Data centres need an LTO-3 data tape cartridge for backups and archives. Operators load it by hand; library robots grip it by its sides. The drive draws the tape out by its free end and winds it onto a reel of its own. Between uses the cartridge may lie for years in any position. The tape must then stay wound and covered from dust, yet come free in the drive without help.

Users must be able to forbid writing with a fingernail and see the setting. Libraries must read its memory without contact, from behind or below. Piles must not slide. Expect one million a year.

It must fit existing drives to ECMA-319. The drive-side sizes below are working values, to be checked against the standard before tooling.

| Fixed by drive and library | Value |
|---|---|
| Case | 102 × 105.4 × 21.5 mm, height ±0.25 mm; key 5 mm deep at the top front left corner |
| Spindle | central Ø40 mm hole; magnet; face teeth every 6° between Ø30 and Ø39 mm; raises the tape's middle to mid-height |
| Leader pin | 19 mm long, Ø3 mm heads, Ø1.6 mm picker grooves; 9 mm from the right side, 5.9 mm from the front |
| Door finger | runs 17 mm back along the right side |
| Tape | 680 m × 12.65 mm × 8 µm; runs at 1 N |
| Label | 79 × 17 mm, rear |
| Underside | Ø3.6 mm locating hole 32.5 mm right and 42 mm ahead of centre, slot 42 mm left; Ø3 mm write-protect feeler at the rear left |
| Gripper | side notches 4 mm deep, 27 and 37.5 mm behind centre |

| Target | Limit |
|---|---|
| Mass | 250 g at most |
| Pull that the stored tape resists | 1.5 N |
| Pull at the leader pin | 15 N |
| Force to open the door | 3 N at most; shuts itself |
| Write-protect switch | 1 to 10 N |
| Memory reading distance | 20 mm |
| Below the underside | nothing but what keeps piles from sliding |
| Climate in use | 10 to 45 °C, 10 to 80% humidity |
| Drop | 1 m |

# The design

**What the tape demands**

The drive has the second reel, so the cartridge needs one. On a hub of 22 mm radius the full pack reaches √(22² + 680,000 × 0.008/π) = 47.1 mm. The case is 99 mm wide inside at the seam, so flanges of 48.3 mm radius fit and cover the pack by 1.2 mm. A hub of 25 mm radius would give a pack of 48.5 mm, beyond those flanges. The hub can't shrink much either: its bore must pass the brake, and needs a wall that stands up to the wound tape.

The load cases are:
- Stored: 1.5 N × 47.1 mm = 71 N·mm on the brake.
- Running: 1 N × 47.1 mm = 47 N·mm through the spindle's teeth.
- Upside down: the reel weighs about 150 g, of which 112 g is tape, so 1.5 N tries to unseat it.
- Threading: 15 N at the leader pin.

**Sharing out 21.5 mm of height**

Floor and top take 2 mm each. The reel takes 15.5 mm: flanges of 1.4 and 1.2 mm, and a gap of 12.9 mm. The gap opens to 13.6 mm at the rim, so that a wandering tape edge is led in. At rest the reel sits on a 0.5 mm rim round the drive hole. The spindle raises it by 0.4 mm, which brings the tape level with the pin. A ring in the top stops it after 0.9 mm. Running, it has 0.5 mm to that ring and 0.4 mm to the rim. The top's middle, 76 mm across, is sunk by 0.25 mm, which leaves room for its bow under the brake spring.

**A brake that only the spindle can open**

| Choice | Option | Result |
|---|---|---|
| Brake | Flat friction ring, same spring | 2.9 N × 0.2 × 14 mm = 8 N·mm; too weak |
| | Pawl at the flange rim | The release must run from spindle to rim, with 0.5 mm under the resting reel |
| | **Face teeth inside the hub** | Hold by shape and part along the axis |
| Door | Hinged leaf | Swings out into the throat, or in against the reel or the pin |
| | **Sliding door** | Follows the drive's finger |
| Pin catch | Moulded snap arms | Relax under a force held for years |
| | **Wire springs** | Keep their force |
| Memory board | Flat or upright | Edge-on to one of the two readers |
| | **At 45°** | Shows cos 45° = 71% of its area to each |

The lock slides on a cross-shaped guide under the top, so it can't turn. Its 72 teeth, 0.6 mm high, drop into three arcs of teeth in the hub. The spring has a rate of 79,000 × 0.8⁴/(8 × 19.6³ × 2.5) = 0.215 N/mm. Compressed by 13.5 mm it gives 2.9 N, which also keeps the reel seated upside down. The tooth flanks are flattest at their outer ends, 28° from the axis. Without friction they hold 2.9/tan 28° × 15.5 = 84 N·mm, or 1.8 N at the full pack.

Three legs pass through the hub to the spindle's teeth. They end 0.24 mm inside the underside, and that leaves 1.8 mm of lift once the spindle has seated. The plate on the legs turns with the reel. It carries the still lock on one round lug at the axis, where friction has little lever.

Of the 1.8 mm, the teeth use 0.6 mm. The lock can lean by an estimated 2.4°, which takes 15.5 × sin 2.4° = 0.65 mm. An estimated 0.15 mm goes in sag of the plate. That leaves 0.4 mm between the teeth.

**Coupling to the drive**

Fifty-one drive teeth stand in three arcs, with gaps for the legs. Their 30° flanks centre the reel. Running torque pushes them apart with 47/17.25 × tan 30° = 1.6 N, which the magnet must exceed. So a magnetic steel plate lies inside the teeth, held by three flush rivets of the hub's own plastic.

**The tape's free end**

The tape wraps the pin's 1.4 mm core under a soft liner, which a steel clip squeezes by 0.15 mm. With the pin held in its grooves, 15 N bends the core with 7.5 × (7.45 − 3.16) = 32 N·mm, or 119 MPa.

Each head sits in a seat open towards the port. A 0.6 mm wire presses it home with roughly 0.7 N. The wire lies 0.3 mm deep in the floor, so that it bears on the head's middle and stays out of the picker's groove.

**Door, switch and key**

The door slides 17 mm in tracks in both shells. Its spring gives 0.4 N shut and 1.4 N open. Ramps on its ends carry it across the pin's funnel.

The write-protect slider moves 4.2 mm between two detents. A hollow beside its thumb rib shows that writing is allowed. Its foot shuts the drive's feeler hole when the tape is protected.

The lowered front left corner matches the drive's key. Four feet sit in the recesses of the cartridge below.

**Pieces for a million a year**

| Piece | Material | Process | What this asks |
|---|---|---|---|
| Shells | PC, for the drop | Injection moulding, rear slide | Draft; openings that run out to the seam |
| Hub | PBT-GF30, for stiffness | Moulded onto its plate, light turning cut | Teeth that draw along the axis; seamless winding face |
| Upper flange | PBT-GF30 | Moulding, ultrasonic weld | Hub's resin; weld ridge |
| Reel plate | Stainless 430 | Progressive die | Holes well inside the edge |
| Release plate | PA6 | Moulding | Play for swelling |
| Lock, door, slider | Acetal | Moulding | No undercuts |
| Leader pin | Stainless 303 | Turning | Grooves a plunge tool can cut |
| Clip; liner | Stainless 304; TPU | Stamped and crimped; extruded and cut | One section along the length |
| Pin springs | Stainless 301 | Wire forming | All bends in one plane |
| Coil springs | Spring steel (brake), stainless 301 (door) | Coiling | Closed ends |
| Memory board | FR4 | Etched and populated | Flat board |
| Label | PET film | Die cutting | Round corners |

Tape and four 2 × 8 mm thread-forming screws are bought. Screws allow the case to be reopened once the label is off, which welding would not.

**Closing it up**

1. Mould the hub onto its plate and weld on the upper flange.
2. Wind the tape, wrap its end round the pin, add the liner and crimp the clip.
3. Stake a pin spring into each shell.
4. Lay memory board, slider, reel with pin, and door with spring into the lower shell.
5. Drop release plate, lock and brake spring through the flange's 36.6 mm bore.
6. Lower the upper shell, drive the screws from below and stick on the label.

**Check against the brief**

| Target | Verdict |
|---|---|
| Width and length | Met: 102 × 105.4 mm |
| Height 21.5 ± 0.25 mm | Not shown yet: 21.5 + 0.15 = 21.65 mm over the feet. With feet of 0.2 mm and a flat top, which the brake spring would bow by about 0.1 mm, it would be 21.8 mm. The top's middle is sunk by 0.25 mm, so that its bow, 0.1 × (2/1.75)³ = 0.15 mm, stays below the edges. The grip ribs, 31 mm from the middle, rise by less than half of that, to 21.65 + 0.07 = 21.72 mm. That leaves 0.03 mm for moulding tolerances and for the top's creep under the spring; both have to be worked out, and the ribs lowered if they need more. The low feet hold a pile less well |
| Drive-side fits | Made to the given sizes; to be tested against the standard |
| Tape length | Met: pack 1.2 mm inside the flange |
| Label | Met: 79 × 17 mm, with round corners. The recess of 80 × 18.3 mm leaves it 0.5 mm at each end; one 79.2 mm wide would leave 0.1 mm, too little for cutting and placing |
| Mass | Met: reel 150 g + shells and small parts about 70 g = 220 g, against 250 g |
| Stored tape, 1.5 N | Met: 1.8 N without friction |
| Leader pin, 15 N | Pin met: 119 MPa, where annealed 303 yields at about 240 MPa. The tape takes 15/(12.65 × 0.008) = 148 MPa, but ordinary PET film yields at about 100 MPa: it needs a stronger film or a thicker leader tape. Clip's grip and tape to be tested |
| Door, 3 N | Spring takes 1.4 N; friction and self-closing to be tested |
| Switch, 1 to 10 N | About 7 N estimated; to be tested |
| Memory at 20 mm | To be tested, once chip and antenna are designed; the model has only the bare board |
| Below the underside | Met, with only the feet below: dry legs end 0.24 mm inside, and 1% of swelling adds 5.06 × 0.01 = 0.05 mm, which leaves damp legs 0.24 - 0.05 = 0.19 mm inside. On a rim of 0.3 mm, the reel would let them stand out by 0.01 mm |
| Climate | To be tested; the brake spring is not stainless, so it needs a rust-proof coating, or stainless wire and a new sum for the brake |
| Drop, 1 m | To be tested |
| Piles must not slide | To be tested: the feet are only 0.15 mm high, with 45° sides, which must be steeper if piles slide |

Two weak spots stay open. The door has no gasket, so it keeps out settling dust but not fine dust in moving air. It must get a seal, unless the buyer agrees to do without. And the released brake has only about 0.4 mm of clearance, which depends on the guide's play and the plate's stiffness. Before release it has to be worked out for the worst sizes, and the play cut if the teeth could touch.

design.py (build123d, millimetres) builds the pieces and their assembly, and ends with product, the parts list, where each made piece names the folder of its shop programs. Its other words: bodies: what moves as one, the first standing still; joins: how the copies of a body hold; joints: a tree, each at 0 in the pose drawn; after: joints that move first; holds_by: the pair that keeps a setting, or hand, or load; flexible: thin and springy; stops: copies that meet at the end of a range; couples: gears, screws, belts and cables; followers: pushed along until they touch; springs: their two ends; order: each copy with the way it comes from, and how far; show: about six seconds of the product at work; set: formed after fitting; comes_out: pulls right out; bends: pressed aside as the other moves; part_of: the larger machine; in_place: wound, tied or threaded where it sits; limbs: a latch, tab or flap that bends as part of its piece; yearly: how many are made in a year; spec: the ratings, loads, sizes and flows of such a product; tools: tool points with their payload.

FILE: design.py
from math import cos, degrees, pi, radians, sin, sqrt, tan

from build123d import *


# Case, with its front end, which enters the drive, toward +y. Both shells have their origin on the seam, on the reel's axis.
WIDTH, LENGTH, HEIGHT = 102, 105.4, 21.5  # ECMA-319 case: slides into the drive's throat and the magazine's slot
WALL, FLOOR, RIB, CORNER_R, EDGE_R, ROOT_R = 1.5, 2, 1.2, 1.5, 0.6, 0.4
DRAFT, FINE_DRAFT, PLAY = 1, 0.6, 0.2
HALF, SIDE, END = HEIGHT / 2, WIDTH / 2, LENGTH / 2
DEEP = HALF - FLOOR  # seam to floor
LEAN = DEEP * tan(radians(DRAFT))
IN_SIDE, IN_END = SIDE - WALL - LEAN, END - WALL - LEAN  # inner faces, at the floor
KEY_X, KEY_ANGLE, KEY_DEPTH = -34.5, 20, 5  # lowered corner, the key against wrong insertion
STACK_X, STACK_W, STACK_L, STACK_DEPTH = (-25.3, 23.1), 6.8, 3.8, 0.65
FOOT = 0.15  # stacking feet, within the format's 21.5 +- 0.25
LAP_T, LAP_H, LAP_PLAY, LOW_H = 0.7, 1, 0.1, 0.7  # the seam's tongue, and the low walls on the floor
RELIEF = 0.25  # depth of grip field, sunk middle, arrowhead and gate dimple
SUNK_R = 38  # the top's middle, which the brake spring bows
WAVE_TOP, WAVE_FOOT, WAVE_R = -26.4, -48, 46
GRIP_Y, GRIP_PITCH, GRIP_W, GRIP_COUNT, GRIP_MARGIN = -31, 2.2, 1.2, 10, 4.7
ARROW_Y, ARROW_W, ARROW_L, ARROW_R = 40.5, 15, 6, 25
GATE, GATE_D, DIMPLE_D = (-1.2, 1), 2, 3.6
LABEL_X, LABEL_W, LABEL_H, LABEL_T, LABEL_R = 5.2, 79, 17, 0.1, 1.2
RECESS_W, RECESS_H, RECESS = 80, 18.3, 0.4  # takes the format's 79 x 17 barcode label
RECESS_Y, IN_REAR = RECESS - END, IN_END - RECESS  # the rear wall is thicker by the recess
WINDOW_X, WINDOW_W, WINDOW_H, BEVEL = -44.5, 7.2, 9, 0.8
SCREWS = [(-40, -38), (40, -38), (-31, 46), (40.5, 33.5)]
SCREW_D, SCREW_L, SCREW_Z, HEAD_D, HEAD_H, PILOT_D = 2, 8, -2.5, 3.8, 1.6, 1.75
POST_D, BOSS_D, SPIGOT = 4.4, 7, 1
FENCE_R, FENCE_T, FENCES = 49, 1.5, [(212, 235), (310, 328), (113, 138)]  # curved walls round the reel
DRIVE_HOLE_D, SEAT_H = 40, 0.5  # for the LTO drive's spindle; the seat keeps the release plate's legs inside, even when damp
NOTCH_Y, NOTCH_W, NOTCH_DEEP, NOTCH_H = (-37.5, -27), 6, 4, 7  # for LTO gripper and loader
DATUM_HOLE, DATUM_SLOT, DATUM_D, DATUM_H = (32.5, 42), (-42, 42), 3.6, 2.7  # for the LTO drive's pins; the tape runs over them

# Reel and brake, measured from the hub's underside
TAPE_W, TAPE_T, TAPE_LENGTH = 12.65, 0.008, 680_000  # LTO-3 tape
HUB_R, HUB_WALL, HUB_FLOOR, FLANGE_R, FLANGE_T, LOWER_T, FLANGE_GAP = 22, 2.5, 2, 48.3, 1.2, 1.4, 12.9
FLARE, RIM_R = 0.35, 0.3  # both flanges open away from the tape, and end round
SPIGOT_H, RIDGE_H = 1.5, 0.3  # the upper flange's spigot, and its weld ridge, which melts into the hub's rim
HUB_TOP, TAPE_Z = LOWER_T + FLANGE_GAP, LOWER_T + FLANGE_GAP / 2
PACK_R = round(sqrt(HUB_R**2 + TAPE_LENGTH * TAPE_T / pi), 1)
DRIVE_R, DRIVE_TEETH, FLANK, PITCH_PLANE = (15, 19.5), 60, 30, 1  # self-centring face teeth for the LTO drive's spindle
BRAKE_R, BRAKE_TEETH, BRAKE_H, BRAKE_ARC, TOOTH_TIP = (13, 15.5), 72, 0.6, 60, 0.3
PLATE_D, PLATE_T, PLATE_BORE, GATE_H = 29, 0.8, 5, 0.5  # the hub's gate lies sunk in the plate's bore
RIVETS_R, RIVET_D, RIVET_HEAD_D = 9.5, 2.5, 3.4  # moulded through the reel plate, flush for the magnet
RELEASE_T, LEG_R, LEG_W, LEG_T, LEG_PLAY, SLEEVE_H = 2, 17.7, 2.6, 1.2, 0.35, 0.8
SPOKE_T, SPOKE_R = 1.2, (6, 9.5)  # the release plate thins between these radii, to pass under the lock's teeth
KEEL_W, KEEL_H, KEEL_R, DENT_R, DENT_DEPTH, LUG_R = 1.2, 1.3, 3, 5, 0.5, 2.2
LOCK_Z, LOCK_T, CROSS_L, GUIDE_T, GUIDE_H, GUIDE_PLAY = 6, 1.5, 14.4, 1.4, 7.2, 0.2
GUIDE_LEAD, FUNNEL = 0.4, 0.6  # lead-ins of the cross guide and its socket
REEL_LIFT, RELEASE_LIFT, LOCK_LIFT = 0.9, 1.8, 2.8  # reel to its stop, release plate on the spindle, lock to its stop
RELEASE_Z = HUB_FLOOR + SLEEVE_H
LOCK_R, FLANGE_BORE = BRAKE_R[1] + PLAY, 2 * (HUB_R - HUB_WALL - RIB)
REEL_Z = SEAT_H - DEEP  # from the seam
RUN_LIFT = -REEL_Z - TAPE_Z  # on the spindle, the tape's middle lies in the seam
BRAKE_SPRING = {"wire": 0.8, "outer": 20.4, "active_coils": 2.5, "free_length": 23,
                "fitted_length": DEEP - REEL_Z - LOCK_Z - LOCK_T}

# Leader pin, for the LTO drive's picker
PIN_L, PIN_HEAD_D, PIN_HEAD_L, NECK_D, NECK_L, COLLAR_D, COLLAR_T = 19, 3, 1.4, 1.6, 1.3, 3.2, 0.35
CORE_D, PIN_CHAMFER = 1.4, 0.2
PIN_X, PIN_Y, PULL = 42, 46.8, 40
TAPE_EXIT = PACK_R - PIN_Y  # the tape leaves the pin beside its middle, and meets the full pack along x
GROOVE_Z, SEAT_R, SEAT_LEAD = PIN_L / 2 + PLAY, (PIN_HEAD_D + PLAY) / 2, 0.3
END_T = 0.05
LINER_T, LINER_ARC, SQUEEZE, CLIP_T, CLIP_ARC, CLIP_L = 0.5, 304, 0.15, 0.3, 278, 12.6
LINER_R = CORE_D / 2 + TAPE_T
CLIP_R = LINER_R + LINER_T - SQUEEZE
PEG, PEG_D, WIRE_D, WIRE_FREE = (24, 47.5), 2, 0.6, 3  # pin spring, with degrees of preload
BED, BED_MARGIN, BED_END = 0.3, 2.1, 47  # each pin spring lies sunk in its floor, to bear on the middle of the pin's head
BED_Z = DEEP + BED  # from the seam
WIRE_Z = BED_Z - WIRE_D / 2
STAKE_D, STAKE_H = 3.2, 0.5  # the peg is heat-staked over the eye
EYE_R, TAIL_L, TAIL_ANGLE = (PEG_D + WIRE_D + 0.1) / 2, 1.2, -30
WIRE_BENDS = [(TAIL_L, -50, EYE_R), (0.1, -180, EYE_R), (5, -10, 2), (11.9, -40, 1.2), (2.1, 75, 1.2), (2, 0, 0)]  # feed, angle, radius
KNEE_X, KNEE_Y = PEG[0] + 5.3, PEG[1] + 2.2  # where the arm bears on its rib

# Door
DOOR_X, DOOR_T, DOOR_L, DOOR_TRAVEL, LIP_L, PORT_H = 47.7, 1.4, 21, 17, 1.5, 16.6
DOOR_LEAD, DOOR_RAMP, SILL_LEAD = 0.4, 1, 0.5  # ramps and a chamfer that carry the door across the pin's funnel
PORT_Y = IN_END - LIP_L - DOOR_TRAVEL
ROD_X, ROD_D, ROD_L, LUG_Y, SEAT_Y, TROUGH_L = 45.8, 1.6, 14, 49.5, 23, 9
DOOR_SPRING = {"wire": 0.25, "outer": 3, "active_coils": 27, "free_length": 33, "fitted_length": LUG_Y - SEAT_Y}
TROUGH_R = 1.1 * DOOR_SPRING["outer"] / 2

# Write-protect slider, measured from its left end
SLIDER_X, SLIDER_Y, SLIDER_W, SLIDER_T, SLIDER_TRAVEL = -49.1, PLAY - IN_REAR, 16.4, 2, 4.2
NAIL_GAP, THUMB_W, HOLLOW_W, HOLLOW_H, HOLLOW_DEEP = 0.5, 1.6, 5, 8, 4.8
ARM_ROOT, ARM_L, ARM_T, NOSE_X, NOSE_H = 3.6, 10.2, 1.5, 13, 0.45  # detent arms
SLIDER_TOP, SLIDER_DEEP, THUMB_X = DEEP - PLAY, HOLLOW_DEEP + RIB, WINDOW_X + NAIL_GAP - SLIDER_X
SENSE_D, SENSE = 3, (SLIDER_X + ARM_ROOT / 2 + SLIDER_TRAVEL, SLIDER_Y + (SLIDER_T + SLIDER_DEEP) / 2)  # for the LTO drive's write-protect feeler

# Memory tag, in the rear right corner
TAG_L, TAG_W, TAG_T, TAG_TILT, TAG_X, TAG_Y = 20, 10, 0.8, 45, 39.1, -46.9
TAG_PLANE = Plane((TAG_X, TAG_Y, -0.1 - (TAG_W / 2 + TAG_T) * sin(radians(TAG_TILT))), x_dir=(1, 0, 0)).rotated((-TAG_TILT, 0, 0))
TAG_RIBS, TAG_PLAY = (TAG_X - 7.5, TAG_X + 7.5), 0.3

UP = (Align.CENTER, Align.CENTER, Align.MIN)
FROM_LEFT = (Align.MIN, Align.CENTER)
FROM_CORNER = (Align.MIN, Align.MIN)


def area(x0, x1, y0, y1, mode=Mode.ADD):
    """A rectangle by its edges, in the open sketch."""
    with Locations((x0, y0)):
        Rectangle(x1 - x0, y1 - y0, align=FROM_CORNER, mode=mode)


def sector(r0, r1, start, end):
    """A part of a ring, between two angles."""
    with BuildSketch() as ring:
        Circle(r1)
        Circle(r0, mode=Mode.SUBTRACT)
        Polygon((0, 0), *[Vector(3 * r1, 0).rotate(Axis.Z, start + (end - start) * i / 3) for i in range(4)], align=None, mode=Mode.INTERSECT)
    return ring.sketch


def tooth(sections):
    """A face tooth on z = 0, along +x, through sections of (radius, half the root, height)."""
    with BuildPart() as part:
        for r, root, height in sections:
            with BuildSketch(Plane.YZ.offset(r)):
                Polygon((-root, 0), (root, 0), (TOOTH_TIP / 2, height), (-TOOTH_TIP / 2, height), align=None)
        loft()
    return part.part


def brake_tooth():
    return tooth([(r, pi * r / BRAKE_TEETH - TOOTH_TIP * 0.7, BRAKE_H) for r in BRAKE_R])


def addendum(r):
    """How far a tooth of reel or spindle passes the pitch plane, where tooth and gap are equally wide."""
    return (r * tan(pi / DRIVE_TEETH / 2) - TOOTH_TIP / 2) / tan(radians(FLANK))


def drive_tooth():
    """Its flat flanks carry and centre the reel; the tips stay clear of the roots."""
    heights = [(r, PITCH_PLANE + addendum(r)) for r in DRIVE_R]
    return tooth([(r, TOOTH_TIP / 2 + height * tan(radians(FLANK)), height) for r, height in heights])


def cross(length, width):
    """Two crossed bars, in the open sketch."""
    Rectangle(length, width)
    Rectangle(width, length)


def guide(play=0):
    """The lock's cross guide, in the open sketch. Its round ends leave the same play in every direction."""
    with PolarLocations(0, 2, angular_range=180):
        SlotOverall(CROSS_L + play, GUIDE_T + play)


def room(grow=0, mode=Mode.ADD):
    """The inside of the case at the seam, in the open sketch."""
    with Locations((0, RECESS / 2)):
        RectangleRounded(WIDTH - 2 * (WALL - grow), LENGTH - RECESS - 2 * (WALL - grow), 0.7 + grow, mode=mode)


def port():
    """The tape port, open to the front for the drive's door finger, in the open sketch."""
    area(DOOR_X + DOOR_T - 0.4, SIDE + 1, PORT_Y, END + 1)


def case_half():
    """The outside of either shell, from the seam down."""
    with BuildPart() as part:
        with BuildSketch():
            RectangleRounded(WIDTH, LENGTH, CORNER_R)
        extrude(amount=-HALF, taper=DRAFT)
        fillet(part.faces().sort_by(Axis.Z)[0].edges(), EDGE_R)
    return part.part


def rear_openings():
    """Label recess and slider window, both across the seam."""
    with BuildPart() as part:
        with BuildSketch(Plane.XZ.offset(-RECESS_Y)), Locations((LABEL_X, 0)):
            RectangleRounded(RECESS_W, RECESS_H, LABEL_R + 0.4)
        extrude(amount=HALF)
        with BuildSketch(Plane.XZ.offset(IN_REAR)), Locations((WINDOW_X, 0)):
            Rectangle(WINDOW_W, WINDOW_H, align=FROM_LEFT)
        extrude(amount=END - IN_REAR)
        with BuildSketch(Plane.XZ.offset(END)), Locations((WINDOW_X - BEVEL, 0)):  # the bevel lets a nail in beside the thumb rib
            Rectangle(WINDOW_W + 2 * BEVEL, WINDOW_H + 2 * BEVEL, align=FROM_LEFT)
        mouth = extrude(amount=HALF).faces().sort_by(Axis.Y)[-1]
        extrude(mouth, amount=BEVEL, taper=45)
    return part.part


def shell():
    """What both shells share, lying as the lower one."""
    floor, bed = Plane.XY.offset(-DEEP), Plane.XY.offset(-BED_Z)
    with BuildPart() as part:
        add(case_half())
        with BuildSketch():
            room()
        extrude(amount=-DEEP, taper=DRAFT, mode=Mode.SUBTRACT)
        fillet(part.edges().filter_by_position(Axis.Z, -DEEP - 0.1, -DEEP + 0.1), ROOT_R)
        # curved walls round the reel, and the slider's compartment
        with BuildSketch(floor):
            right, back = SLIDER_X + SLIDER_W + SLIDER_TRAVEL, SLIDER_Y + SLIDER_DEEP + PLAY
            area(WALL / 2 - SIDE, right + RIB, -IN_END, back + RIB)
            area(-SIDE, right, -END, back, Mode.SUBTRACT)
            for start, end in FENCES:
                add(sector(FENCE_R, FENCE_R + FENCE_T, start, end))
        extrude(amount=DEEP - PLAY, taper=FINE_DRAFT)
        add(rear_openings(), mode=Mode.SUBTRACT)
        # tape port
        with BuildSketch():
            port()
        extrude(amount=-PORT_H / 2, taper=FINE_DRAFT, mode=Mode.SUBTRACT)
        # door spring's seat and trough, whose lip keeps the coils out of the door's track
        with BuildSketch(floor):
            area(ROD_X - TROUGH_R, DOOR_X - PLAY, SEAT_Y - 1.4, SEAT_Y)
            area(ROD_X - TROUGH_R - 1.4, ROD_X - TROUGH_R, SEAT_Y + RIB, SEAT_Y + TROUGH_L - 3)
        extrude(amount=DEEP, taper=FINE_DRAFT)
        with BuildSketch(floor):
            area(ROD_X + PLAY, DOOR_X - PLAY, SEAT_Y - 1, SEAT_Y + TROUGH_L)
        extrude(amount=DEEP - ROD_D / 2 - PLAY, taper=FINE_DRAFT)
        with BuildSketch(Plane.XZ.offset(-SEAT_Y)), Locations((ROD_X, 0)):
            Circle(TROUGH_R)
        extrude(amount=-TROUGH_L, mode=Mode.SUBTRACT)
        with Locations((ROD_X + 1, SEAT_Y - 1, 0)):
            Box(ROD_D + 2 * PLAY + 2, 2.2, ROD_D + 2 * PLAY, mode=Mode.SUBTRACT)
        # the pin spring's bed, round at the root of the front wall
        with BuildSketch(Plane.YZ.offset(BED_END)) as section:
            area(PEG[1] - BED_MARGIN, IN_END, -BED_Z, ROOT_R - DEEP)
            fillet(section.vertices().group_by(Axis.X)[-1].sort_by(Axis.Y)[0], ROOT_R)
        extrude(amount=PEG[0] - BED_MARGIN - BED_END, mode=Mode.SUBTRACT)
        # low walls along the door and round the pin's head, with a lead-in; without the pin, the spring's arm rests
        # on their front, clear of the head's flat end, so that the head's chamfer pushes it aside as the case is closed
        with BuildSketch(bed):
            area(DOOR_X - PLAY - RIB, DOOR_X - PLAY, SEAT_Y - 1, PIN_Y - 2)
            area(PIN_X - 2.8, DOOR_X - PLAY, PIN_Y - 2.8, PIN_Y - 1)
            with Locations((PIN_X, PIN_Y)):
                Polygon((-2.8, -1), (-0.3, -1), (-0.3, 1.9), (-0.9, 2.4), (-2.8, 2.4), align=None)
        extrude(amount=BED + LOW_H)
        with Locations((PIN_X, PIN_Y, LOW_H - SEAT_LEAD - DEEP)):
            Cone(SEAT_R, SEAT_R + SEAT_LEAD, SEAT_LEAD, align=UP, mode=Mode.SUBTRACT)
        # the pin spring's peg, and the rib that backs its arm
        with BuildSketch(bed):
            area(KNEE_X - RIB, KNEE_X, KNEE_Y + WIRE_D / 2, IN_END + WALL / 2)
            with Locations(PEG):
                Circle(PEG_D / 2)
        extrude(amount=WIRE_D + STAKE_H)
        with Locations((*PEG, WIRE_D - BED_Z)):
            Cylinder(STAKE_D / 2, STAKE_H, align=UP)
        # door groove, and the pin's groove with its funnel, chamfered where the closing door meets it
        with BuildSketch(Plane.XY.offset(-GROOVE_Z)):
            area(DOOR_X - PLAY, IN_SIDE, IN_END - DOOR_L - DOOR_TRAVEL - 1, IN_END)
            with Locations((PIN_X, PIN_Y)):
                Circle(SEAT_R)
                Polygon((0, -SEAT_R), (4, -SEAT_R), (10, -SEAT_R - 1), (10, SEAT_R + 1), (4, SEAT_R), (0, SEAT_R), align=None)
            with Locations((IN_SIDE, PIN_Y + SEAT_R + (IN_SIDE - PIN_X - 4) / 6)):
                RegularPolygon(SILL_LEAD, 4)
        extrude(amount=2, mode=Mode.SUBTRACT)
        # detent notches for the slider's two positions
        with BuildSketch(Plane.XZ.offset(IN_REAR)):
            with Locations([(SLIDER_X + NOSE_X + x, -DEEP) for x in (0, SLIDER_TRAVEL)]):
                RegularPolygon(NOSE_H + 0.1, 4)
        extrude(amount=-SLIDER_T - 4 * PLAY, mode=Mode.SUBTRACT)
    return part.part


def key_corner(wall=0):
    """What the lowered corner takes off the upper shell; with wall, the step that it leaves inside."""
    edge, slope = -wall / 2 if wall else 2, tan(radians(KEY_ANGLE))
    x, left, front = KEY_X + wall / cos(radians(KEY_ANGLE)) + edge * slope, -SIDE - edge, END + edge
    with BuildPart() as part:
        with BuildSketch(Plane.XY.offset(DEEP if wall else HALF)):
            Polygon((x, front), (left, front), (left, front - (x - left) / slope), align=None)
        extrude(amount=-KEY_DEPTH, taper=DRAFT)
    return part.part


def grip_field():
    """The bell-shaped field at the rear of the top."""
    reach = (SIDE**2 + (WAVE_TOP - WAVE_FOOT)**2) / (2 * (WAVE_TOP - WAVE_FOOT))  # sum of both radii
    x, y = SIDE * WAVE_R / reach, WAVE_TOP + (WAVE_FOOT - WAVE_TOP) * WAVE_R / reach
    with BuildSketch() as field:
        with BuildLine():
            crest = ThreePointArc((-x, y), (0, WAVE_TOP), (x, y))
            TangentArc((x, y), (SIDE, WAVE_FOOT), tangent=crest % 1)
            TangentArc((-x, y), (-SIDE, WAVE_FOOT), tangent=-(crest % 0))
            Polyline((SIDE, WAVE_FOOT), (SIDE, -END - 1), (-SIDE, -END - 1), (-SIDE, WAVE_FOOT))
        make_face()
    return field.sketch

def make_upper_shell():
    top, ceiling = Plane.XY.offset(HALF), Plane.XY.offset(DEEP)
    with BuildPart() as tag_ribs:  # their sloping ends hold the tag in its cradles
        with BuildSketch(ceiling):
            for x in TAG_RIBS:
                area(x - WALL / 2, x + WALL / 2, -IN_END - WALL / 2, TAG_Y + 2.5)
        extrude(amount=-DEEP - 4, taper=FINE_DRAFT)
        with Locations(TAG_PLANE.offset(TAG_T + TAG_PLAY)):
            Box(TAG_L, 2 * TAG_W, TAG_W, align=(Align.CENTER, Align.CENTER, Align.MAX), mode=Mode.SUBTRACT)
    with BuildPart() as part:
        add(shell().mirror(Plane.XY))
        add(key_corner(WALL))
        add(key_corner(), mode=Mode.SUBTRACT)
        ledge = part.faces().filter_by_position(Axis.Z, HALF - KEY_DEPTH - 0.1, HALF - KEY_DEPTH + 0.1).filter_by(Plane.XY)[0]
        fillet(ledge.edges().sort_by(SortBy.LENGTH)[:-1], EDGE_R)
        # grip field, sunk middle and arrowhead
        with BuildSketch(top):
            add(grip_field())
            Circle(SUNK_R)
            with BuildLine():
                RadiusArc((-ARROW_W / 2, ARROW_Y), (0, ARROW_Y + ARROW_L), ARROW_R)
                RadiusArc((0, ARROW_Y + ARROW_L), (ARROW_W / 2, ARROW_Y), ARROW_R)
                Line((ARROW_W / 2, ARROW_Y), (-ARROW_W / 2, ARROW_Y))
            make_face()
        extrude(amount=-RELIEF, mode=Mode.SUBTRACT)
        # gate dimple, in the sunk middle
        with BuildSketch(top.offset(-RELIEF)), Locations(GATE):
            Circle(DIMPLE_D / 2)
            Circle(GATE_D / 2, mode=Mode.SUBTRACT)
        extrude(amount=-RELIEF, mode=Mode.SUBTRACT)
        # grip ribs, standing in the field
        with BuildSketch(top.offset(-RELIEF)):
            with Locations([(0, GRIP_Y - i * GRIP_PITCH) for i in range(GRIP_COUNT)]):
                Rectangle(WIDTH - 4 * WALL, GRIP_W)
            add(grip_field().moved(Location((0, -GRIP_MARGIN))), mode=Mode.INTERSECT)
        extrude(amount=RELIEF)
        # stacking recesses
        with BuildSketch(top), Locations([(x, y) for x in STACK_X for y in (-END, END)]):
            Rectangle(STACK_W, 2 * STACK_L)
        extrude(amount=-STACK_DEPTH, mode=Mode.SUBTRACT)
        # screw posts
        with BuildSketch(ceiling), Locations(SCREWS):
            Circle(POST_D / 2 + 0.1)
        extrude(amount=-DEEP - SPIGOT, taper=FINE_DRAFT)
        with BuildSketch(Plane.XY.offset(-SPIGOT)), Locations(SCREWS):
            Circle(PILOT_D / 2)
        extrude(amount=DEEP + SPIGOT, taper=FINE_DRAFT, mode=Mode.SUBTRACT)
        # the lock's guide, the spring's seat and the reel's stop ring
        with BuildSketch(ceiling):
            guide()
        extrude(amount=-GUIDE_H, taper=FINE_DRAFT)
        chamfer(part.edges().filter_by_position(Axis.Z, DEEP - GUIDE_H - 0.01, DEEP - GUIDE_H + 0.01), GUIDE_LEAD)
        for r, height in ((BRAKE_SPRING["outer"] / 2 + PLAY, RIB), (HUB_R - RIB, DEEP - REEL_Z - HUB_TOP - FLANGE_T - REEL_LIFT)):
            with BuildSketch(ceiling):
                Circle(r + RIB)
                Circle(r, mode=Mode.SUBTRACT)
            extrude(amount=-height)
        add(tag_ribs.part)
        # rebate for the lower shell's tongue
        with BuildSketch():
            room(LAP_T + LAP_PLAY)
            room(-LAP_PLAY, Mode.SUBTRACT)
        extrude(amount=LAP_H + LAP_PLAY, mode=Mode.SUBTRACT)
    return part.part

def underside_pockets(wall=0):
    # Gripper notches, locating hole and slot, and screw wells; with wall, the housings round them
    with BuildPart() as part:
        bottom = Plane.XY.offset(-DEEP if wall else -HALF)
        rise = wall - FLOOR if wall else 0
        with BuildSketch(bottom):
            for y in NOTCH_Y:
                area(SIDE - NOTCH_DEEP - wall, SIDE - WALL / 2 if wall else SIDE + 1, y - NOTCH_W / 2 - wall, y + NOTCH_W / 2 + wall)
            mirror(about=Plane.YZ)
        extrude(amount=NOTCH_H + rise, dir=(0, 0, 1), taper=DRAFT)
        with BuildSketch(bottom):
            with Locations(DATUM_HOLE):
                Circle(DATUM_D / 2 + wall)
            with Locations(DATUM_SLOT):
                SlotCenterToCenter(1, DATUM_D + 2 * wall)
        extrude(amount=DATUM_H + (HALF - GROOVE_Z - FLOOR if wall else 0), taper=DRAFT)
        with BuildSketch(bottom), Locations(SCREWS):
            Circle(BOSS_D / 2 if wall else HEAD_D / 2 + 0.35)
        extrude(amount=DEEP if wall else HALF + SCREW_Z, taper=DRAFT)
    return part.part


def make_lower_shell():
    floor = Plane.XY.offset(-DEEP)
    with BuildPart() as tongue:  # laps the seam all round, but for port and window
        with BuildSketch():
            room(LAP_T)
        extrude(amount=LAP_H, taper=5 * DRAFT)
        with BuildSketch():
            room()
            port()
            area(WINDOW_X, WINDOW_X + WINDOW_W, -END, 0)
        extrude(amount=LAP_H, mode=Mode.SUBTRACT)
    with BuildPart() as part:
        add(shell())
        add(tongue.part)
        # the slider's left stop, and the feeler's hole under it
        with BuildSketch(floor):
            area(WALL / 2 - SIDE, SLIDER_X, -IN_END, SLIDER_Y + SLIDER_DEEP + RIB)
        extrude(amount=DEEP / 2)
        with Locations((*SENSE, -DEEP)):
            Hole(SENSE_D / 2, FLOOR)
        # end stop and two cradles for the tag
        with BuildSketch(floor):
            for x in (TAG_X - TAG_L / 2 - PLAY - RIB / 2, *TAG_RIBS):
                area(x - RIB / 2, x + RIB / 2, -IN_END - WALL / 2, NOTCH_Y[0] - NOTCH_W / 2 - 1)
        extrude(amount=0.7 * DEEP, taper=FINE_DRAFT)
        with Locations(TAG_PLANE):
            Box(TAG_L, TAG_W, 6, align=UP, mode=Mode.SUBTRACT)
        add(underside_pockets(WALL))
        add(underside_pockets(), mode=Mode.SUBTRACT)
        # screw holes, with seats for the upper shell's posts
        with Locations(SCREWS):
            CounterBoreHole(SCREW_D / 2 + 0.15, POST_D / 2 + 0.1, SPIGOT, depth=-SCREW_Z)
        # drive hole, with the rim on which the reel rests
        with Locations(floor):
            Cylinder(HUB_R + 0.5, SEAT_H, align=UP)
            Cylinder(DRIVE_HOLE_D / 2, HEIGHT, mode=Mode.SUBTRACT)
        # stacking feet, sloped to ride over a slot's sill
        with BuildSketch(Plane.XY.offset(-HALF)), Locations([(x, s * (END - STACK_L / 2 - 0.3)) for x in STACK_X for s in (-1, 1)]):
            Rectangle(STACK_W - 0.8, STACK_L - 1.4)
        extrude(amount=-FOOT, taper=45)
    return part.part


def rivets():
    # Three countersunk rivets of the hub's own plastic
    with BuildPart() as part, Locations((0, 0, -PLATE_T)), PolarLocations(RIVETS_R, 3, 60):
        Cylinder(RIVET_D / 2, PLATE_T, align=UP)
        Cone(RIVET_HEAD_D / 2, RIVET_D / 2, (RIVET_HEAD_D - RIVET_D) / 2, align=UP)
    return part.part


def make_reel_plate():
    # Drawn down by the spindle's magnet
    with BuildPart() as part:
        with BuildSketch():
            Circle(PLATE_D / 2)
            Circle(PLATE_BORE / 2, mode=Mode.SUBTRACT)
        extrude(amount=-PLATE_T)
        add(rivets(), mode=Mode.SUBTRACT)
    return part.part


def keel(play=0):
    """The release plate's three ribs and their boss, in the open sketch."""
    Circle(KEEL_R + play)
    with PolarLocations(0, 3):
        Rectangle(LEG_R - LEG_T / 2, KEEL_W + 2 * play, align=FROM_LEFT)


def make_hub():
    # Hub and lower flange in one
    pitch, plinth = 360 / BRAKE_TEETH, LOCK_Z - BRAKE_H
    with BuildPart() as part:
        with BuildSketch(Plane.XZ) as half:
            Polygon((0, 0), (FLANGE_R, 0), (FLANGE_R, LOWER_T - FLARE), (HUB_R, LOWER_T), (HUB_R, HUB_TOP), (0, HUB_TOP), align=None)
            fillet(half.vertices().group_by(Axis.X)[-1].sort_by(Axis.Y)[-1], RIM_R)
        revolve(axis=Axis.Z)
        with BuildSketch(Plane.XY.offset(HUB_TOP)):
            Circle(HUB_R - HUB_WALL)
        extrude(amount=HUB_FLOOR - HUB_TOP, taper=FINE_DRAFT, mode=Mode.SUBTRACT)
        fillet(part.edges().filter_by_position(Axis.Z, HUB_FLOOR - 0.1, HUB_FLOOR + 0.1), 2 * ROOT_R)
        # three arcs of brake teeth inside
        with BuildSketch(Plane.XY.offset(HUB_FLOOR)), PolarLocations(0, 3, 60):
            add(sector(BRAKE_R[0] - PLAY, BRAKE_R[1] + PLAY, -BRAKE_ARC / 2, BRAKE_ARC / 2))
        extrude(amount=plinth - HUB_FLOOR, taper=FINE_DRAFT)
        with Locations((0, 0, plinth)), PolarLocations(0, 3, 60), PolarLocations(0, round(BRAKE_ARC / pitch), (pitch - BRAKE_ARC) / 2, BRAKE_ARC):
            add(brake_tooth())
        # three arcs of drive teeth underneath; three teeth give way to each leg
        pitch = 360 / DRIVE_TEETH
        with PolarLocations(0, 3), PolarLocations(0, DRIVE_TEETH // 3 - 3, 2 * pitch, 120 - 3 * pitch):
            add(drive_tooth(), rotation=(180, 0, 0))
        # sleeves that guide the release plate's legs and carry it at rest, and grooves for its ribs
        with BuildSketch(Plane.XY.offset(HUB_FLOOR)), PolarLocations(LEG_R - LEG_T - 2 * RIB, 3):
            Rectangle(LEG_T + 4 * RIB, LEG_W + 2 * PLAY + 2 * RIB, align=FROM_LEFT)
        extrude(amount=SLEEVE_H)
        with BuildSketch(Plane.XY.offset(RELEASE_Z)):
            keel(LEG_PLAY)
        extrude(amount=-KEEL_H - PLAY, mode=Mode.SUBTRACT)
        with PolarLocations(LEG_R - LEG_T / 2, 3):
            Box(LEG_T + 2 * LEG_PLAY, LEG_W + 2 * PLAY, 2 * RELEASE_Z, mode=Mode.SUBTRACT)
        # the gate boss and three rivets, moulded through the reel plate
        with Locations((0, 0, -GATE_H)):
            Cylinder(PLATE_BORE / 2, GATE_H, align=UP)
        add(rivets())
    return part.part


def make_upper_flange():
    # Welded down until it seats on the hub's rim; its spigot props the hub's open end
    bore, spigot = FLANGE_BORE / 2, HUB_R - HUB_WALL - 0.05
    with BuildPart() as part:
        with BuildSketch(Plane.XZ) as half:
            Polygon((bore, -SPIGOT_H), (spigot, -SPIGOT_H), (spigot, 0), (HUB_R, 0), (FLANGE_R, FLARE), (FLANGE_R, FLANGE_T), (bore, FLANGE_T), align=None)
            fillet(half.vertices().group_by(Axis.X)[-1].sort_by(Axis.Y)[0], RIM_R)
            with Locations((HUB_R - HUB_WALL / 2, 0)):
                Polygon((-RIDGE_H, 0), (-0.05, -RIDGE_H), (0.05, -RIDGE_H), (RIDGE_H, 0), align=None)
        revolve(axis=Axis.Z)
    return part.part


def release_outline():
    """The release plate's triangle, its corners cut off at the legs."""
    corners = [Vector(LEG_R, s * LEG_W / 2).rotate(Axis.Z, a) for a in (0, 120, 240) for s in (-1, 1)]
    return Polygon(*corners, align=None)


def make_release_plate():
    # The spindle lifts it by its legs; it turns with the reel
    with BuildPart() as part:
        with BuildSketch():
            release_outline()
        extrude(amount=SPOKE_T)
        with Locations((0, 0, SPOKE_T)):
            Cone(SPOKE_R[1], SPOKE_R[0], RELEASE_T - SPOKE_T, align=UP)
        with BuildSketch():
            keel()
        extrude(amount=-KEEL_H)
        with BuildSketch(), PolarLocations(LEG_R - LEG_T / 2, 3):  # the legs stand on the spindle's teeth
            Rectangle(LEG_T, LEG_W)
        extrude(amount=addendum(LEG_R) - PITCH_PLANE - RELEASE_LIFT - RELEASE_Z, taper=FINE_DRAFT)
        with Locations((0, 0, RELEASE_T - DENT_DEPTH + DENT_R)):
            Sphere(DENT_R, mode=Mode.SUBTRACT)
    return part.part


def make_brake_lock():
    # Slides on the cross guide and holds the reel by its teeth
    socket = BRAKE_SPRING["fitted_length"] - LOCK_LIFT
    tip = RELEASE_Z + RELEASE_T - DENT_DEPTH - LOCK_Z
    with BuildPart() as part:
        with Locations((0, 0, tip + LUG_R)):  # pivot lug
            Sphere(LUG_R)
        split(bisect_by=Plane.XY, keep=Keep.BOTTOM)
        Cylinder(LOCK_R, LOCK_T + RIB, align=UP)
        with Locations((0, 0, LOCK_T)):  # spring seat, inside a stiffening rim
            Cylinder(LOCK_R - WALL, RIB, align=UP, mode=Mode.SUBTRACT)
        with PolarLocations(0, BRAKE_TEETH):
            add(brake_tooth(), rotation=(180, 0, 0))
        with BuildSketch(Plane.XY.offset(LOCK_T)):
            cross(CROSS_L + GUIDE_PLAY + 2 * RIB, GUIDE_T + GUIDE_PLAY + 2 * RIB)
        extrude(amount=socket, taper=FINE_DRAFT)
        with BuildSketch(Plane.XY.offset(LOCK_T + socket)):
            guide(GUIDE_PLAY)
        extrude(amount=-GUIDE_H - PLAY, taper=FINE_DRAFT, mode=Mode.SUBTRACT)
        chamfer(part.faces().sort_by(Axis.Z)[-1].inner_wires()[0].edges(), FUNNEL)
    return part.part


def coil(spring):
    # A coil spring at its fitted length
    with BuildPart() as part:
        Cylinder(spring["outer"] / 2, spring["fitted_length"], align=UP)
        Cylinder(spring["outer"] / 2 - spring["wire"], spring["fitted_length"], align=UP, mode=Mode.SUBTRACT)
    return part.part


def make_brake_spring():
    return coil(BRAKE_SPRING)


def make_door_spring():
    return coil(DOOR_SPRING)


def make_tape():
    # The wound pack
    with BuildPart() as part:
        Cylinder(PACK_R, TAPE_W)
        Cylinder(HUB_R, TAPE_W, mode=Mode.SUBTRACT)
    return part.part


def make_tape_end():
    # Round the pin, then back to the pack, which lies lower while the reel rests
    drop, edge = REEL_Z + TAPE_Z, TAPE_W / 2
    with BuildPart() as part:
        with BuildSketch(Plane.XZ.offset(-TAPE_EXIT)):
            Polygon((0, -edge), (0, edge), (-PIN_X, drop + edge), (-PIN_X, drop - edge), align=None)
        extrude(amount=-END_T)
        with BuildSketch():
            add(sector(CORE_D / 2, CORE_D / 2 + END_T, -LINER_ARC / 2, LINER_ARC / 2 + 2))
        extrude(amount=edge, both=True)
        Cylinder(CORE_D / 2, PIN_L, mode=Mode.SUBTRACT)
    return part.part


def make_leader_pin():
    # Two heads, two picker grooves, and the tape seat between collars
    head, collar = PIN_L / 2 - PIN_HEAD_L, PIN_L / 2 - PIN_HEAD_L - NECK_L
    with BuildPart() as part:
        with BuildSketch(Plane.XZ) as half:
            area(0, CORE_D / 2, 0, collar)
            area(0, COLLAR_D / 2, collar - COLLAR_T, collar)
            area(0, NECK_D / 2, collar, head)
            area(0, PIN_HEAD_D / 2, head, PIN_L / 2)
            chamfer(half.vertices().group_by(Axis.Y)[-1].sort_by(Axis.X)[-1], PIN_CHAMFER)
        revolve(axis=Axis.Z)
        mirror(about=Plane.XY)
    return part.part


def make_clip_liner():
    # Spreads the grip on the tape
    with BuildPart() as part:
        with BuildSketch():
            add(sector(LINER_R, LINER_R + LINER_T, -LINER_ARC / 2, LINER_ARC / 2))
            for s in (-1, 1):  # lips that keep the tape off the clip's edges
                add(sector(CLIP_R, CLIP_R + CLIP_T, *sorted((s * CLIP_ARC / 2, s * LINER_ARC / 2))))
        extrude(amount=CLIP_L / 2, both=True)
    return part.part


def make_clip():
    # As crimped
    with BuildPart() as part:
        with BuildSketch():
            add(sector(CLIP_R, CLIP_R + CLIP_T, -CLIP_ARC / 2, CLIP_ARC / 2))
        extrude(amount=CLIP_L / 2, both=True)
    return part.part


def wire_path():
    """The pin spring's centre line about its peg: tail, eye, knee, arm, ramp and lead-in."""
    point, heading = Vector(EYE_R, TAIL_L).rotate(Axis.Z, TAIL_ANGLE), Vector(0, -1).rotate(Axis.Z, TAIL_ANGLE)
    with BuildLine() as path:
        for feed, angle, radius in WIRE_BENDS:
            point = Line(point, point + heading * feed) @ 1
            if angle:
                arc = JernArc(point, heading, radius, angle)
                point, heading = arc @ 1, arc % 1
    return path.wire()


def make_pin_spring():
    # Presses a head of the leader pin into its seat
    path = wire_path()
    with BuildPart() as part:
        with BuildSketch(Plane(path @ 0, z_dir=path % 0)):
            Circle(WIRE_D / 2)
        sweep(path=path)
    return part.part


def make_door():
    # Shuts the tape port; its origin is on the inner face, at the front end
    rod, lug = ROD_X - DOOR_X, LUG_Y - IN_END
    with BuildPart() as part:
        with BuildSketch():  # both ends are ramped on both faces
            face = [(DOOR_LEAD, 0), (0, -DOOR_RAMP), (0, DOOR_RAMP - DOOR_L), (DOOR_LEAD, -DOOR_L)]
            Polygon(*face, *[(DOOR_T - x, y) for x, y in reversed(face)], align=None)
        extrude(amount=GROOVE_Z - PLAY, taper=FINE_DRAFT)
        chamfer(part.faces().sort_by(Axis.Z)[-1].edges().filter_by(Axis.Y), PLAY)  # finds the upper shell's groove
        with BuildSketch():  # lip that the drive pushes
            area(DOOR_T / 2, SIDE - PLAY - DOOR_X, -LIP_L, 0)
        extrude(amount=PORT_H / 2 - 0.3, taper=FINE_DRAFT)
        with BuildSketch():  # spring lug
            area(rod - DOOR_SPRING["outer"] / 2, DOOR_T / 2, lug, lug + RIB)
        extrude(amount=DOOR_SPRING["outer"] / 2)
        mirror(about=Plane.XY)
        with BuildSketch(Plane.XZ.offset(-lug)), Locations((rod, 0)):  # spring rod, tapered to find the slot in the seat
            Circle(ROD_D / 2)
        extrude(amount=ROD_L, taper=DRAFT)
    return part.part


def slider_hollow(wall=0):
    """The hollow that shows when writing is allowed; with wall, the box round it."""
    with BuildPart() as part:
        with BuildSketch(Plane.XZ), Locations((THUMB_X + THUMB_W - wall, 0)):
            Rectangle(HOLLOW_W + 2 * wall, HOLLOW_H + 2 * wall, align=FROM_LEFT)
        extrude(amount=-HOLLOW_DEEP - wall, taper=DRAFT)
    return part.part


def make_slider():
    """Its origin is on the plate's outer face, at the left end."""
    nose, slot_end, roof = DEEP + NOSE_H, ARM_ROOT + ARM_L + RIB, -HOLLOW_H / 2
    with BuildPart() as part:
        add(slider_hollow(RIB))
        chamfer(part.faces().sort_by(Axis.Y)[-1].edges().sort_by(Axis.Z)[-1], RIB / 2)  # finds the upper shell's wall
        with BuildSketch(Plane.XZ):  # plate with a detent arm in its top and bottom edges
            area(0, SLIDER_W, 0, SLIDER_TOP)
            area(ARM_ROOT, slot_end, SLIDER_TOP - 2 * ARM_T, SLIDER_TOP, Mode.SUBTRACT)
            area(ARM_ROOT, ARM_ROOT + ARM_L, SLIDER_TOP - ARM_T, SLIDER_TOP)
            flank = nose - SLIDER_TOP
            Polygon((NOSE_X - flank, SLIDER_TOP), (NOSE_X + flank, SLIDER_TOP), (NOSE_X, nose), align=None)
            mirror(about=Plane.XZ)
        extrude(amount=-SLIDER_T)
        # it stands on a hood over the feeler's hole; the hood's left foot shuts the hole to protect the tape
        with BuildSketch(Plane.XZ):
            area(ARM_ROOT - RIB, SLIDER_W, -SLIDER_TOP, roof)
            area(ARM_ROOT, slot_end, -SLIDER_TOP, roof - RIB, Mode.SUBTRACT)
            area(0, ARM_ROOT, -SLIDER_TOP, RIB - SLIDER_TOP)
        extrude(amount=-SLIDER_DEEP, taper=FINE_DRAFT)
        with BuildSketch(Plane.XZ), Locations((THUMB_X, 0)):
            Rectangle(THUMB_W, WINDOW_H - 2 * PLAY, align=FROM_LEFT)
        extrude(amount=END + SLIDER_Y - 0.1)
        add(slider_hollow(), mode=Mode.SUBTRACT)
    return part.part


def make_memory_tag():
    # The bare board
    with BuildPart() as part:
        Box(TAG_L, TAG_W, TAG_T, align=UP)
    return part.part

def make_label():
    with BuildPart() as part:
        with BuildSketch():
            RectangleRounded(LABEL_W, LABEL_H, LABEL_R)
        extrude(amount=LABEL_T)
    return part.part


def make_screw():
    # Thread-forming, pan head with cross recess
    with BuildPart() as part:
        Cylinder(HEAD_D / 2, HEAD_H, align=UP)
        fillet(part.edges().sort_by(Axis.Z)[-1], 0.7)
        with Locations((0, 0, -SCREW_L)):
            Cylinder(SCREW_D / 2, SCREW_L, align=UP)
        with BuildSketch(Plane.XY.offset(HEAD_H)):
            cross(SCREW_D, 0.5)
        extrude(amount=-1, mode=Mode.SUBTRACT)
    return part.part


SEAM = FOOT + HALF  # height of the seam over the floor
REEL = SEAM + REEL_Z
LOCK_TOP = REEL + LOCK_Z + LOCK_T

if __name__ == "__main__":
    pin_spring, screw = make_pin_spring(), make_screw()
    assembly = Compound(children=[
        Location((0, 0, SEAM)) * make_lower_shell(),  # Lower shell-1
        Location((0, 0, SEAM)) * make_upper_shell(),  # Upper shell-1
        Location((0, 0, REEL)) * make_hub(),  # Hub-1
        Location((0, 0, REEL)) * make_reel_plate(),  # Reel plate-1
        Location((0, 0, REEL + HUB_TOP)) * make_upper_flange(),  # Upper flange-1
        Location((0, 0, REEL + TAPE_Z)) * make_tape(),  # Tape-1
        Location((0, 0, REEL + RELEASE_Z)) * make_release_plate(),  # Release plate-1
        Location((0, 0, REEL + LOCK_Z)) * make_brake_lock(),  # Brake lock-1
        Location((0, 0, LOCK_TOP)) * make_brake_spring(),  # Brake spring-1
        Location((PIN_X, PIN_Y, SEAM)) * make_tape_end(),  # Tape end-1
        Location((PIN_X, PIN_Y, SEAM)) * make_leader_pin(),  # Leader pin-1
        Location((PIN_X, PIN_Y, SEAM)) * make_clip_liner(),  # Clip liner-1
        Location((PIN_X, PIN_Y, SEAM)) * make_clip(),  # Clip-1
        *[Location((*PEG, SEAM + s * WIRE_Z)) * pin_spring for s in (-1, 1)],  # Pin spring
        Location((DOOR_X, IN_END, SEAM)) * make_door(),  # Door-1
        Location((ROD_X, SEAT_Y, SEAM), (-90, 0, 0)) * make_door_spring(),  # Door spring-1
        Location((SLIDER_X, SLIDER_Y, SEAM)) * make_slider(),  # Slider-1
        Location((0, 0, SEAM)) * TAG_PLANE.location * make_memory_tag(),  # Memory tag-1
        Location((LABEL_X, RECESS_Y, SEAM), (90, 0, 0)) * make_label(),  # Label-1
        *[Location((x, y, SEAM + SCREW_Z), (180, 0, 0)) * screw for x, y in SCREWS],  # Screw
    ])

TAPE = "LTO-3 magnetic tape 12.65 mm x 680 m, servo-written"
FREED = {"release": RELEASE_LIFT, "reel.slide": RUN_LIFT}
product = {
    "name": "LTO-3 data tape cartridge",
    "yearly": 1_000_000,
    "part_of": "LTO tape drive",  # a removable medium, sold by itself

    "pieces": {
        "Lower shell": {"folder": "lower_shell", "material": "PC", "finish": "#ebc72e plastic", "set": True},
        "Upper shell": {"folder": "upper_shell", "material": "PC", "finish": "#ebc72e plastic", "set": True},
        "Hub": {"folder": "hub", "material": "PBT-GF30", "finish": "black plastic"},
        "Reel plate": {"folder": "reel_plate", "material": "stainless steel 430", "finish": "stainless steel"},
        "Upper flange": {"folder": "upper_flange", "material": "PBT-GF30", "finish": "black plastic"},  # the hub's resin, to weld to it
        "Tape": {"bought": TAPE, "material": "PET", "finish": "#2b2522 plastic", "grams": 112},
        "Tape end": {"bought": TAPE, "material": "PET", "finish": "#2b2522 plastic", "grams": 0.01, "flexible": True},  # the same tape
        "Release plate": {"folder": "release_plate", "material": "PA6", "finish": "white plastic"},
        "Brake lock": {"folder": "brake_lock", "material": "acetal (POM)", "finish": "white plastic"},
        "Brake spring": {"folder": "brake_spring", "material": "spring steel", "finish": "steel"},
        "Leader pin": {"folder": "leader_pin", "material": "stainless steel 303", "finish": "stainless steel"},
        "Clip liner": {"folder": "clip_liner", "material": "TPU", "finish": "black rubber"},
        "Clip": {"folder": "clip", "material": "stainless steel 304", "finish": "stainless steel", "set": True},
        "Pin spring": {"folder": "pin_spring", "material": "stainless spring steel 301", "finish": "stainless steel", "flexible": True},
        "Door": {"folder": "door", "material": "acetal (POM)", "finish": "black plastic"},
        "Door spring": {"folder": "door_spring", "material": "stainless spring steel 301", "finish": "stainless steel"},
        "Slider": {"folder": "slider", "material": "acetal (POM)", "finish": "#d8401e plastic"},
        "Memory tag": {"folder": "memory_tag", "material": "FR4", "finish": "green plastic"},
        "Label": {"folder": "label", "material": "PET", "finish": "white plastic"},
        "Screw": {"bought": f"TAPPING {SCREW_D}x{SCREW_L}"},
    },
    "bodies": {
        "case": ["Lower shell-1"],
        "reel": ["Hub-1", "Reel plate-1", "Upper flange-1", "Tape-1"],
        "release plate": ["Release plate-1"],
        "lock": ["Brake lock-1"],
        "leader": ["Leader pin-1", "Tape end-1", "Clip liner-1", "Clip-1"],
        "door": ["Door-1"],
        "slider": ["Slider-1"],
    },
    "joins": [
        ["Hub-1", "Reel plate-1", "overmould"],
        ["Upper flange-1", "Hub-1", "weld"],  # ultrasonic
        ["Tape-1", "Hub-1", "linked"],  # wetted on and wound
        ["Tape end-1", "Leader pin-1", "crimp"],
        ["Clip liner-1", "Tape end-1", "crimp"],
        ["Clip-1", "Clip liner-1", "crimp"],
        ["Pin spring-1", "Lower shell-1", "stake"],
        ["Pin spring-2", "Upper shell-1", "stake"],
        ["Label-1", "Lower shell-1", "glue"],
        ["Label-1", "Upper shell-1", "glue"],
    ],
    "joints": [
        # the drive's spindle holds reel and release plate up; the brake spring presses both back onto their seats
        {"name": "reel", "type": "turn-slide", "on": "case", "moves": "reel", "at": [0, 0, REEL], "axis": [0, 0, 1],
         "range": {"slide": [0, REEL_LIFT]}, "holds_by": "load"},
        {"name": "release", "type": "slide", "on": "reel", "moves": "release plate", "at": [0, 0, REEL], "axis": [0, 0, 1], "range": [0, LOCK_LIFT], "holds_by": "load"},
        {"name": "brake", "type": "slide", "on": "case", "moves": "lock", "at": [0, 0, LOCK_TOP], "axis": [0, 0, 1], "range": [0, LOCK_LIFT]},
        {"name": "door", "type": "slide", "on": "case", "moves": "door", "at": [DOOR_X, IN_END, SEAM], "axis": [0, -1, 0], "range": [0, DOOR_TRAVEL]},
        # only the way out of the case: the drive then draws the whole length of tape
        {"name": "leader", "type": "slide", "on": "case", "moves": "leader", "at": [PIN_X, PIN_Y, SEAM], "axis": [1, 0, 0], "range": [0, PULL],
         "after": {"door": DOOR_TRAVEL, **FREED}, "comes_out": True, "holds_by": ["Pin spring-1", "Leader pin-1"]},
        {"name": "protect", "type": "slide", "on": "case", "moves": "slider", "at": [WINDOW_X, SLIDER_Y, SEAM], "axis": [1, 0, 0],
         "range": [0, SLIDER_TRAVEL], "holds_by": ["Slider-1", "Lower shell-1"]},
    ],
    "limbs": [
        {"name": name, "of": "Slider-1", "at": [SLIDER_X + ARM_ROOT, SLIDER_Y + SLIDER_T / 2, SEAM + s * (SLIDER_TOP - ARM_T / 2)], "axis": [0, s, 0], "range": [0, 3],
         "box": [[ARM_ROOT, -1, min(s * HALF, s * (SLIDER_TOP - 1.5 * ARM_T))], [ARM_ROOT + ARM_L + PLAY, SLIDER_T + PLAY, max(s * HALF, s * (SLIDER_TOP - 1.5 * ARM_T))]]}
        for name, s in (("lower detent", -1), ("upper detent", 1))
    ] + [
        {"name": name, "of": copy, "at": [KNEE_X, KNEE_Y, SEAM + s * WIRE_Z], "axis": [0, 0, 1], "range": [0, 4],
         "box": [[KNEE_X - PEG[0], -2, -1], [25, 4, 1]]}
        for name, copy, s in (("lower catch", "Pin spring-1", -1), ("upper catch", "Pin spring-2", 1))
    ],
    "stops": [
        {"joint": "reel.slide", "at": 0, "between": ["Hub-1", "Lower shell-1"]},
        {"joint": "reel.slide", "at": REEL_LIFT, "between": ["Upper flange-1", "Upper shell-1"]},
        {"joint": "release", "at": 0, "between": ["Release plate-1", "Hub-1"]},
        {"joint": "release", "at": LOCK_LIFT, "between": ["Release plate-1", "Brake lock-1"]},
        {"joint": "brake", "at": LOCK_LIFT, "between": ["Brake lock-1", "Upper shell-1"]},
        {"joint": "door", "at": 0, "between": ["Door-1", "Lower shell-1"]},
        {"joint": "door", "at": DOOR_TRAVEL, "between": ["Door-1", "Lower shell-1"]},
        {"joint": "leader", "at": 0, "between": ["Leader pin-1", "Lower shell-1"]},
        {"joint": "protect", "at": 0, "between": ["Slider-1", "Lower shell-1"]},
        {"joint": "protect", "at": SLIDER_TRAVEL, "between": ["Slider-1", "Lower shell-1"]},
    ],
    # the tape unwinds and doesn't slip; the ratio is that of the full pack
    "couples": [{"follows": "reel.turn", "drive": "leader", "ratio": -degrees(1 / PACK_R), "between": ["Tape-1", "Tape end-1"], "friction": True}],
    "followers": [
        {"joint": "brake", "between": ["Brake lock-1", "Release plate-1"], "toward": -1},
        {"joint": "lower detent", "between": ["lower detent", "Lower shell-1"], "toward": -1},
        {"joint": "upper detent", "between": ["upper detent", "Upper shell-1"], "toward": -1},
        {"joint": "lower catch", "between": ["lower catch", "Leader pin-1"], "toward": -1},
        {"joint": "upper catch", "between": ["upper catch", "Leader pin-1"], "toward": -1},
    ],
    "bends": [["Tape end-1", "Hub-1"]],  # the free end rises with the pack
    "springs": [
        {"copy": "Brake spring-1", "from": ["lock", [0, 0, LOCK_TOP]], "to": ["case", [0, 0, SEAM + DEEP]]},
        {"copy": "Door spring-1", "from": ["case", [ROD_X, SEAT_Y, SEAM]], "to": ["door", [ROD_X, LUG_Y, SEAM]]},
    ],
    "order": [
        {"group": "reel", "steps": [
            {"put": ["Reel plate-1"]},
            {"put": ["Hub-1"], "from": [0, 0, 1], "travel": 5},  # it is moulded onto the plate
            {"put": ["Upper flange-1"], "from": [0, 0, 1], "travel": 10},
            {"put": ["Tape-1", "Tape end-1"], "in_place": "wound"},
            {"put": ["Leader pin-1"], "from": [-1, -0.2, 0], "travel": 10},  # the tape's end is wrapped round it
            {"put": ["Clip liner-1"], "from": [1, 0, 0], "travel": 10},
            {"put": ["Clip-1"], "from": [1, 0, 0], "travel": 10},
        ]},
        {"group": "door", "steps": [{"put": ["Door-1"]}, {"put": ["Door spring-1"], "from": [0, -1, 0], "travel": 30}]},
        {"group": "lid", "steps": [{"put": ["Upper shell-1"]}, {"put": ["Pin spring-2"], "from": [0, 0, -1], "travel": 15}]},
        {"put": ["Lower shell-1"]},
        {"put": ["Pin spring-1", "Memory tag-1", "Slider-1"], "from": [0, 0, 1], "travel": 25},
        {"put": ["@reel"], "from": [0, 0, 1], "travel": 25},
        {"put": ["@door"], "from": [0, 0, 1], "travel": 25},
        {"put": ["Release plate-1"], "from": [0, 0, 1], "travel": 25},
        {"put": ["Brake lock-1"], "from": [0, 0, 1], "travel": 25},
        {"put": ["Brake spring-1"], "from": [0, 0, 1], "travel": 25},
        {"put": ["@lid"], "from": [0, 0, 1], "travel": 25},
        {"put": [f"Screw-{i + 1}" for i in range(len(SCREWS))], "from": [0, 0, -1], "travel": 20},
        {"put": ["Label-1"], "from": [0, -1, 0], "travel": 10},
    ],
    "show": [
        {"move": {"protect": SLIDER_TRAVEL}, "seconds": 0.6},
        {"move": {"protect": 0}, "seconds": 0.6},
        {"move": {"door": DOOR_TRAVEL}, "seconds": 0.7},
        {"move": FREED, "seconds": 0.5},
        {"move": {"leader": PULL}, "seconds": 1.4},
        {"move": {"leader": 0}, "seconds": 1.2},
        {"move": {"release": 0, "reel.slide": 0}, "seconds": 0.5},
        {"move": {"door": 0}, "seconds": 0.5},
    ],
    "spec": {
        "size": [WIDTH, LENGTH, HEIGHT + FOOT], "grams": 220,
        "mates": [["Lower shell-1", "LTO cartridge ECMA-319"]],  # the outline is the standard's; teeth, holes, notches and pin are estimated
        "swap": {"pull": [0, -1, 0], "grip": "Lower shell-1", "tools": False},  # it has no latch: the drive or magazine holds it
    },
}
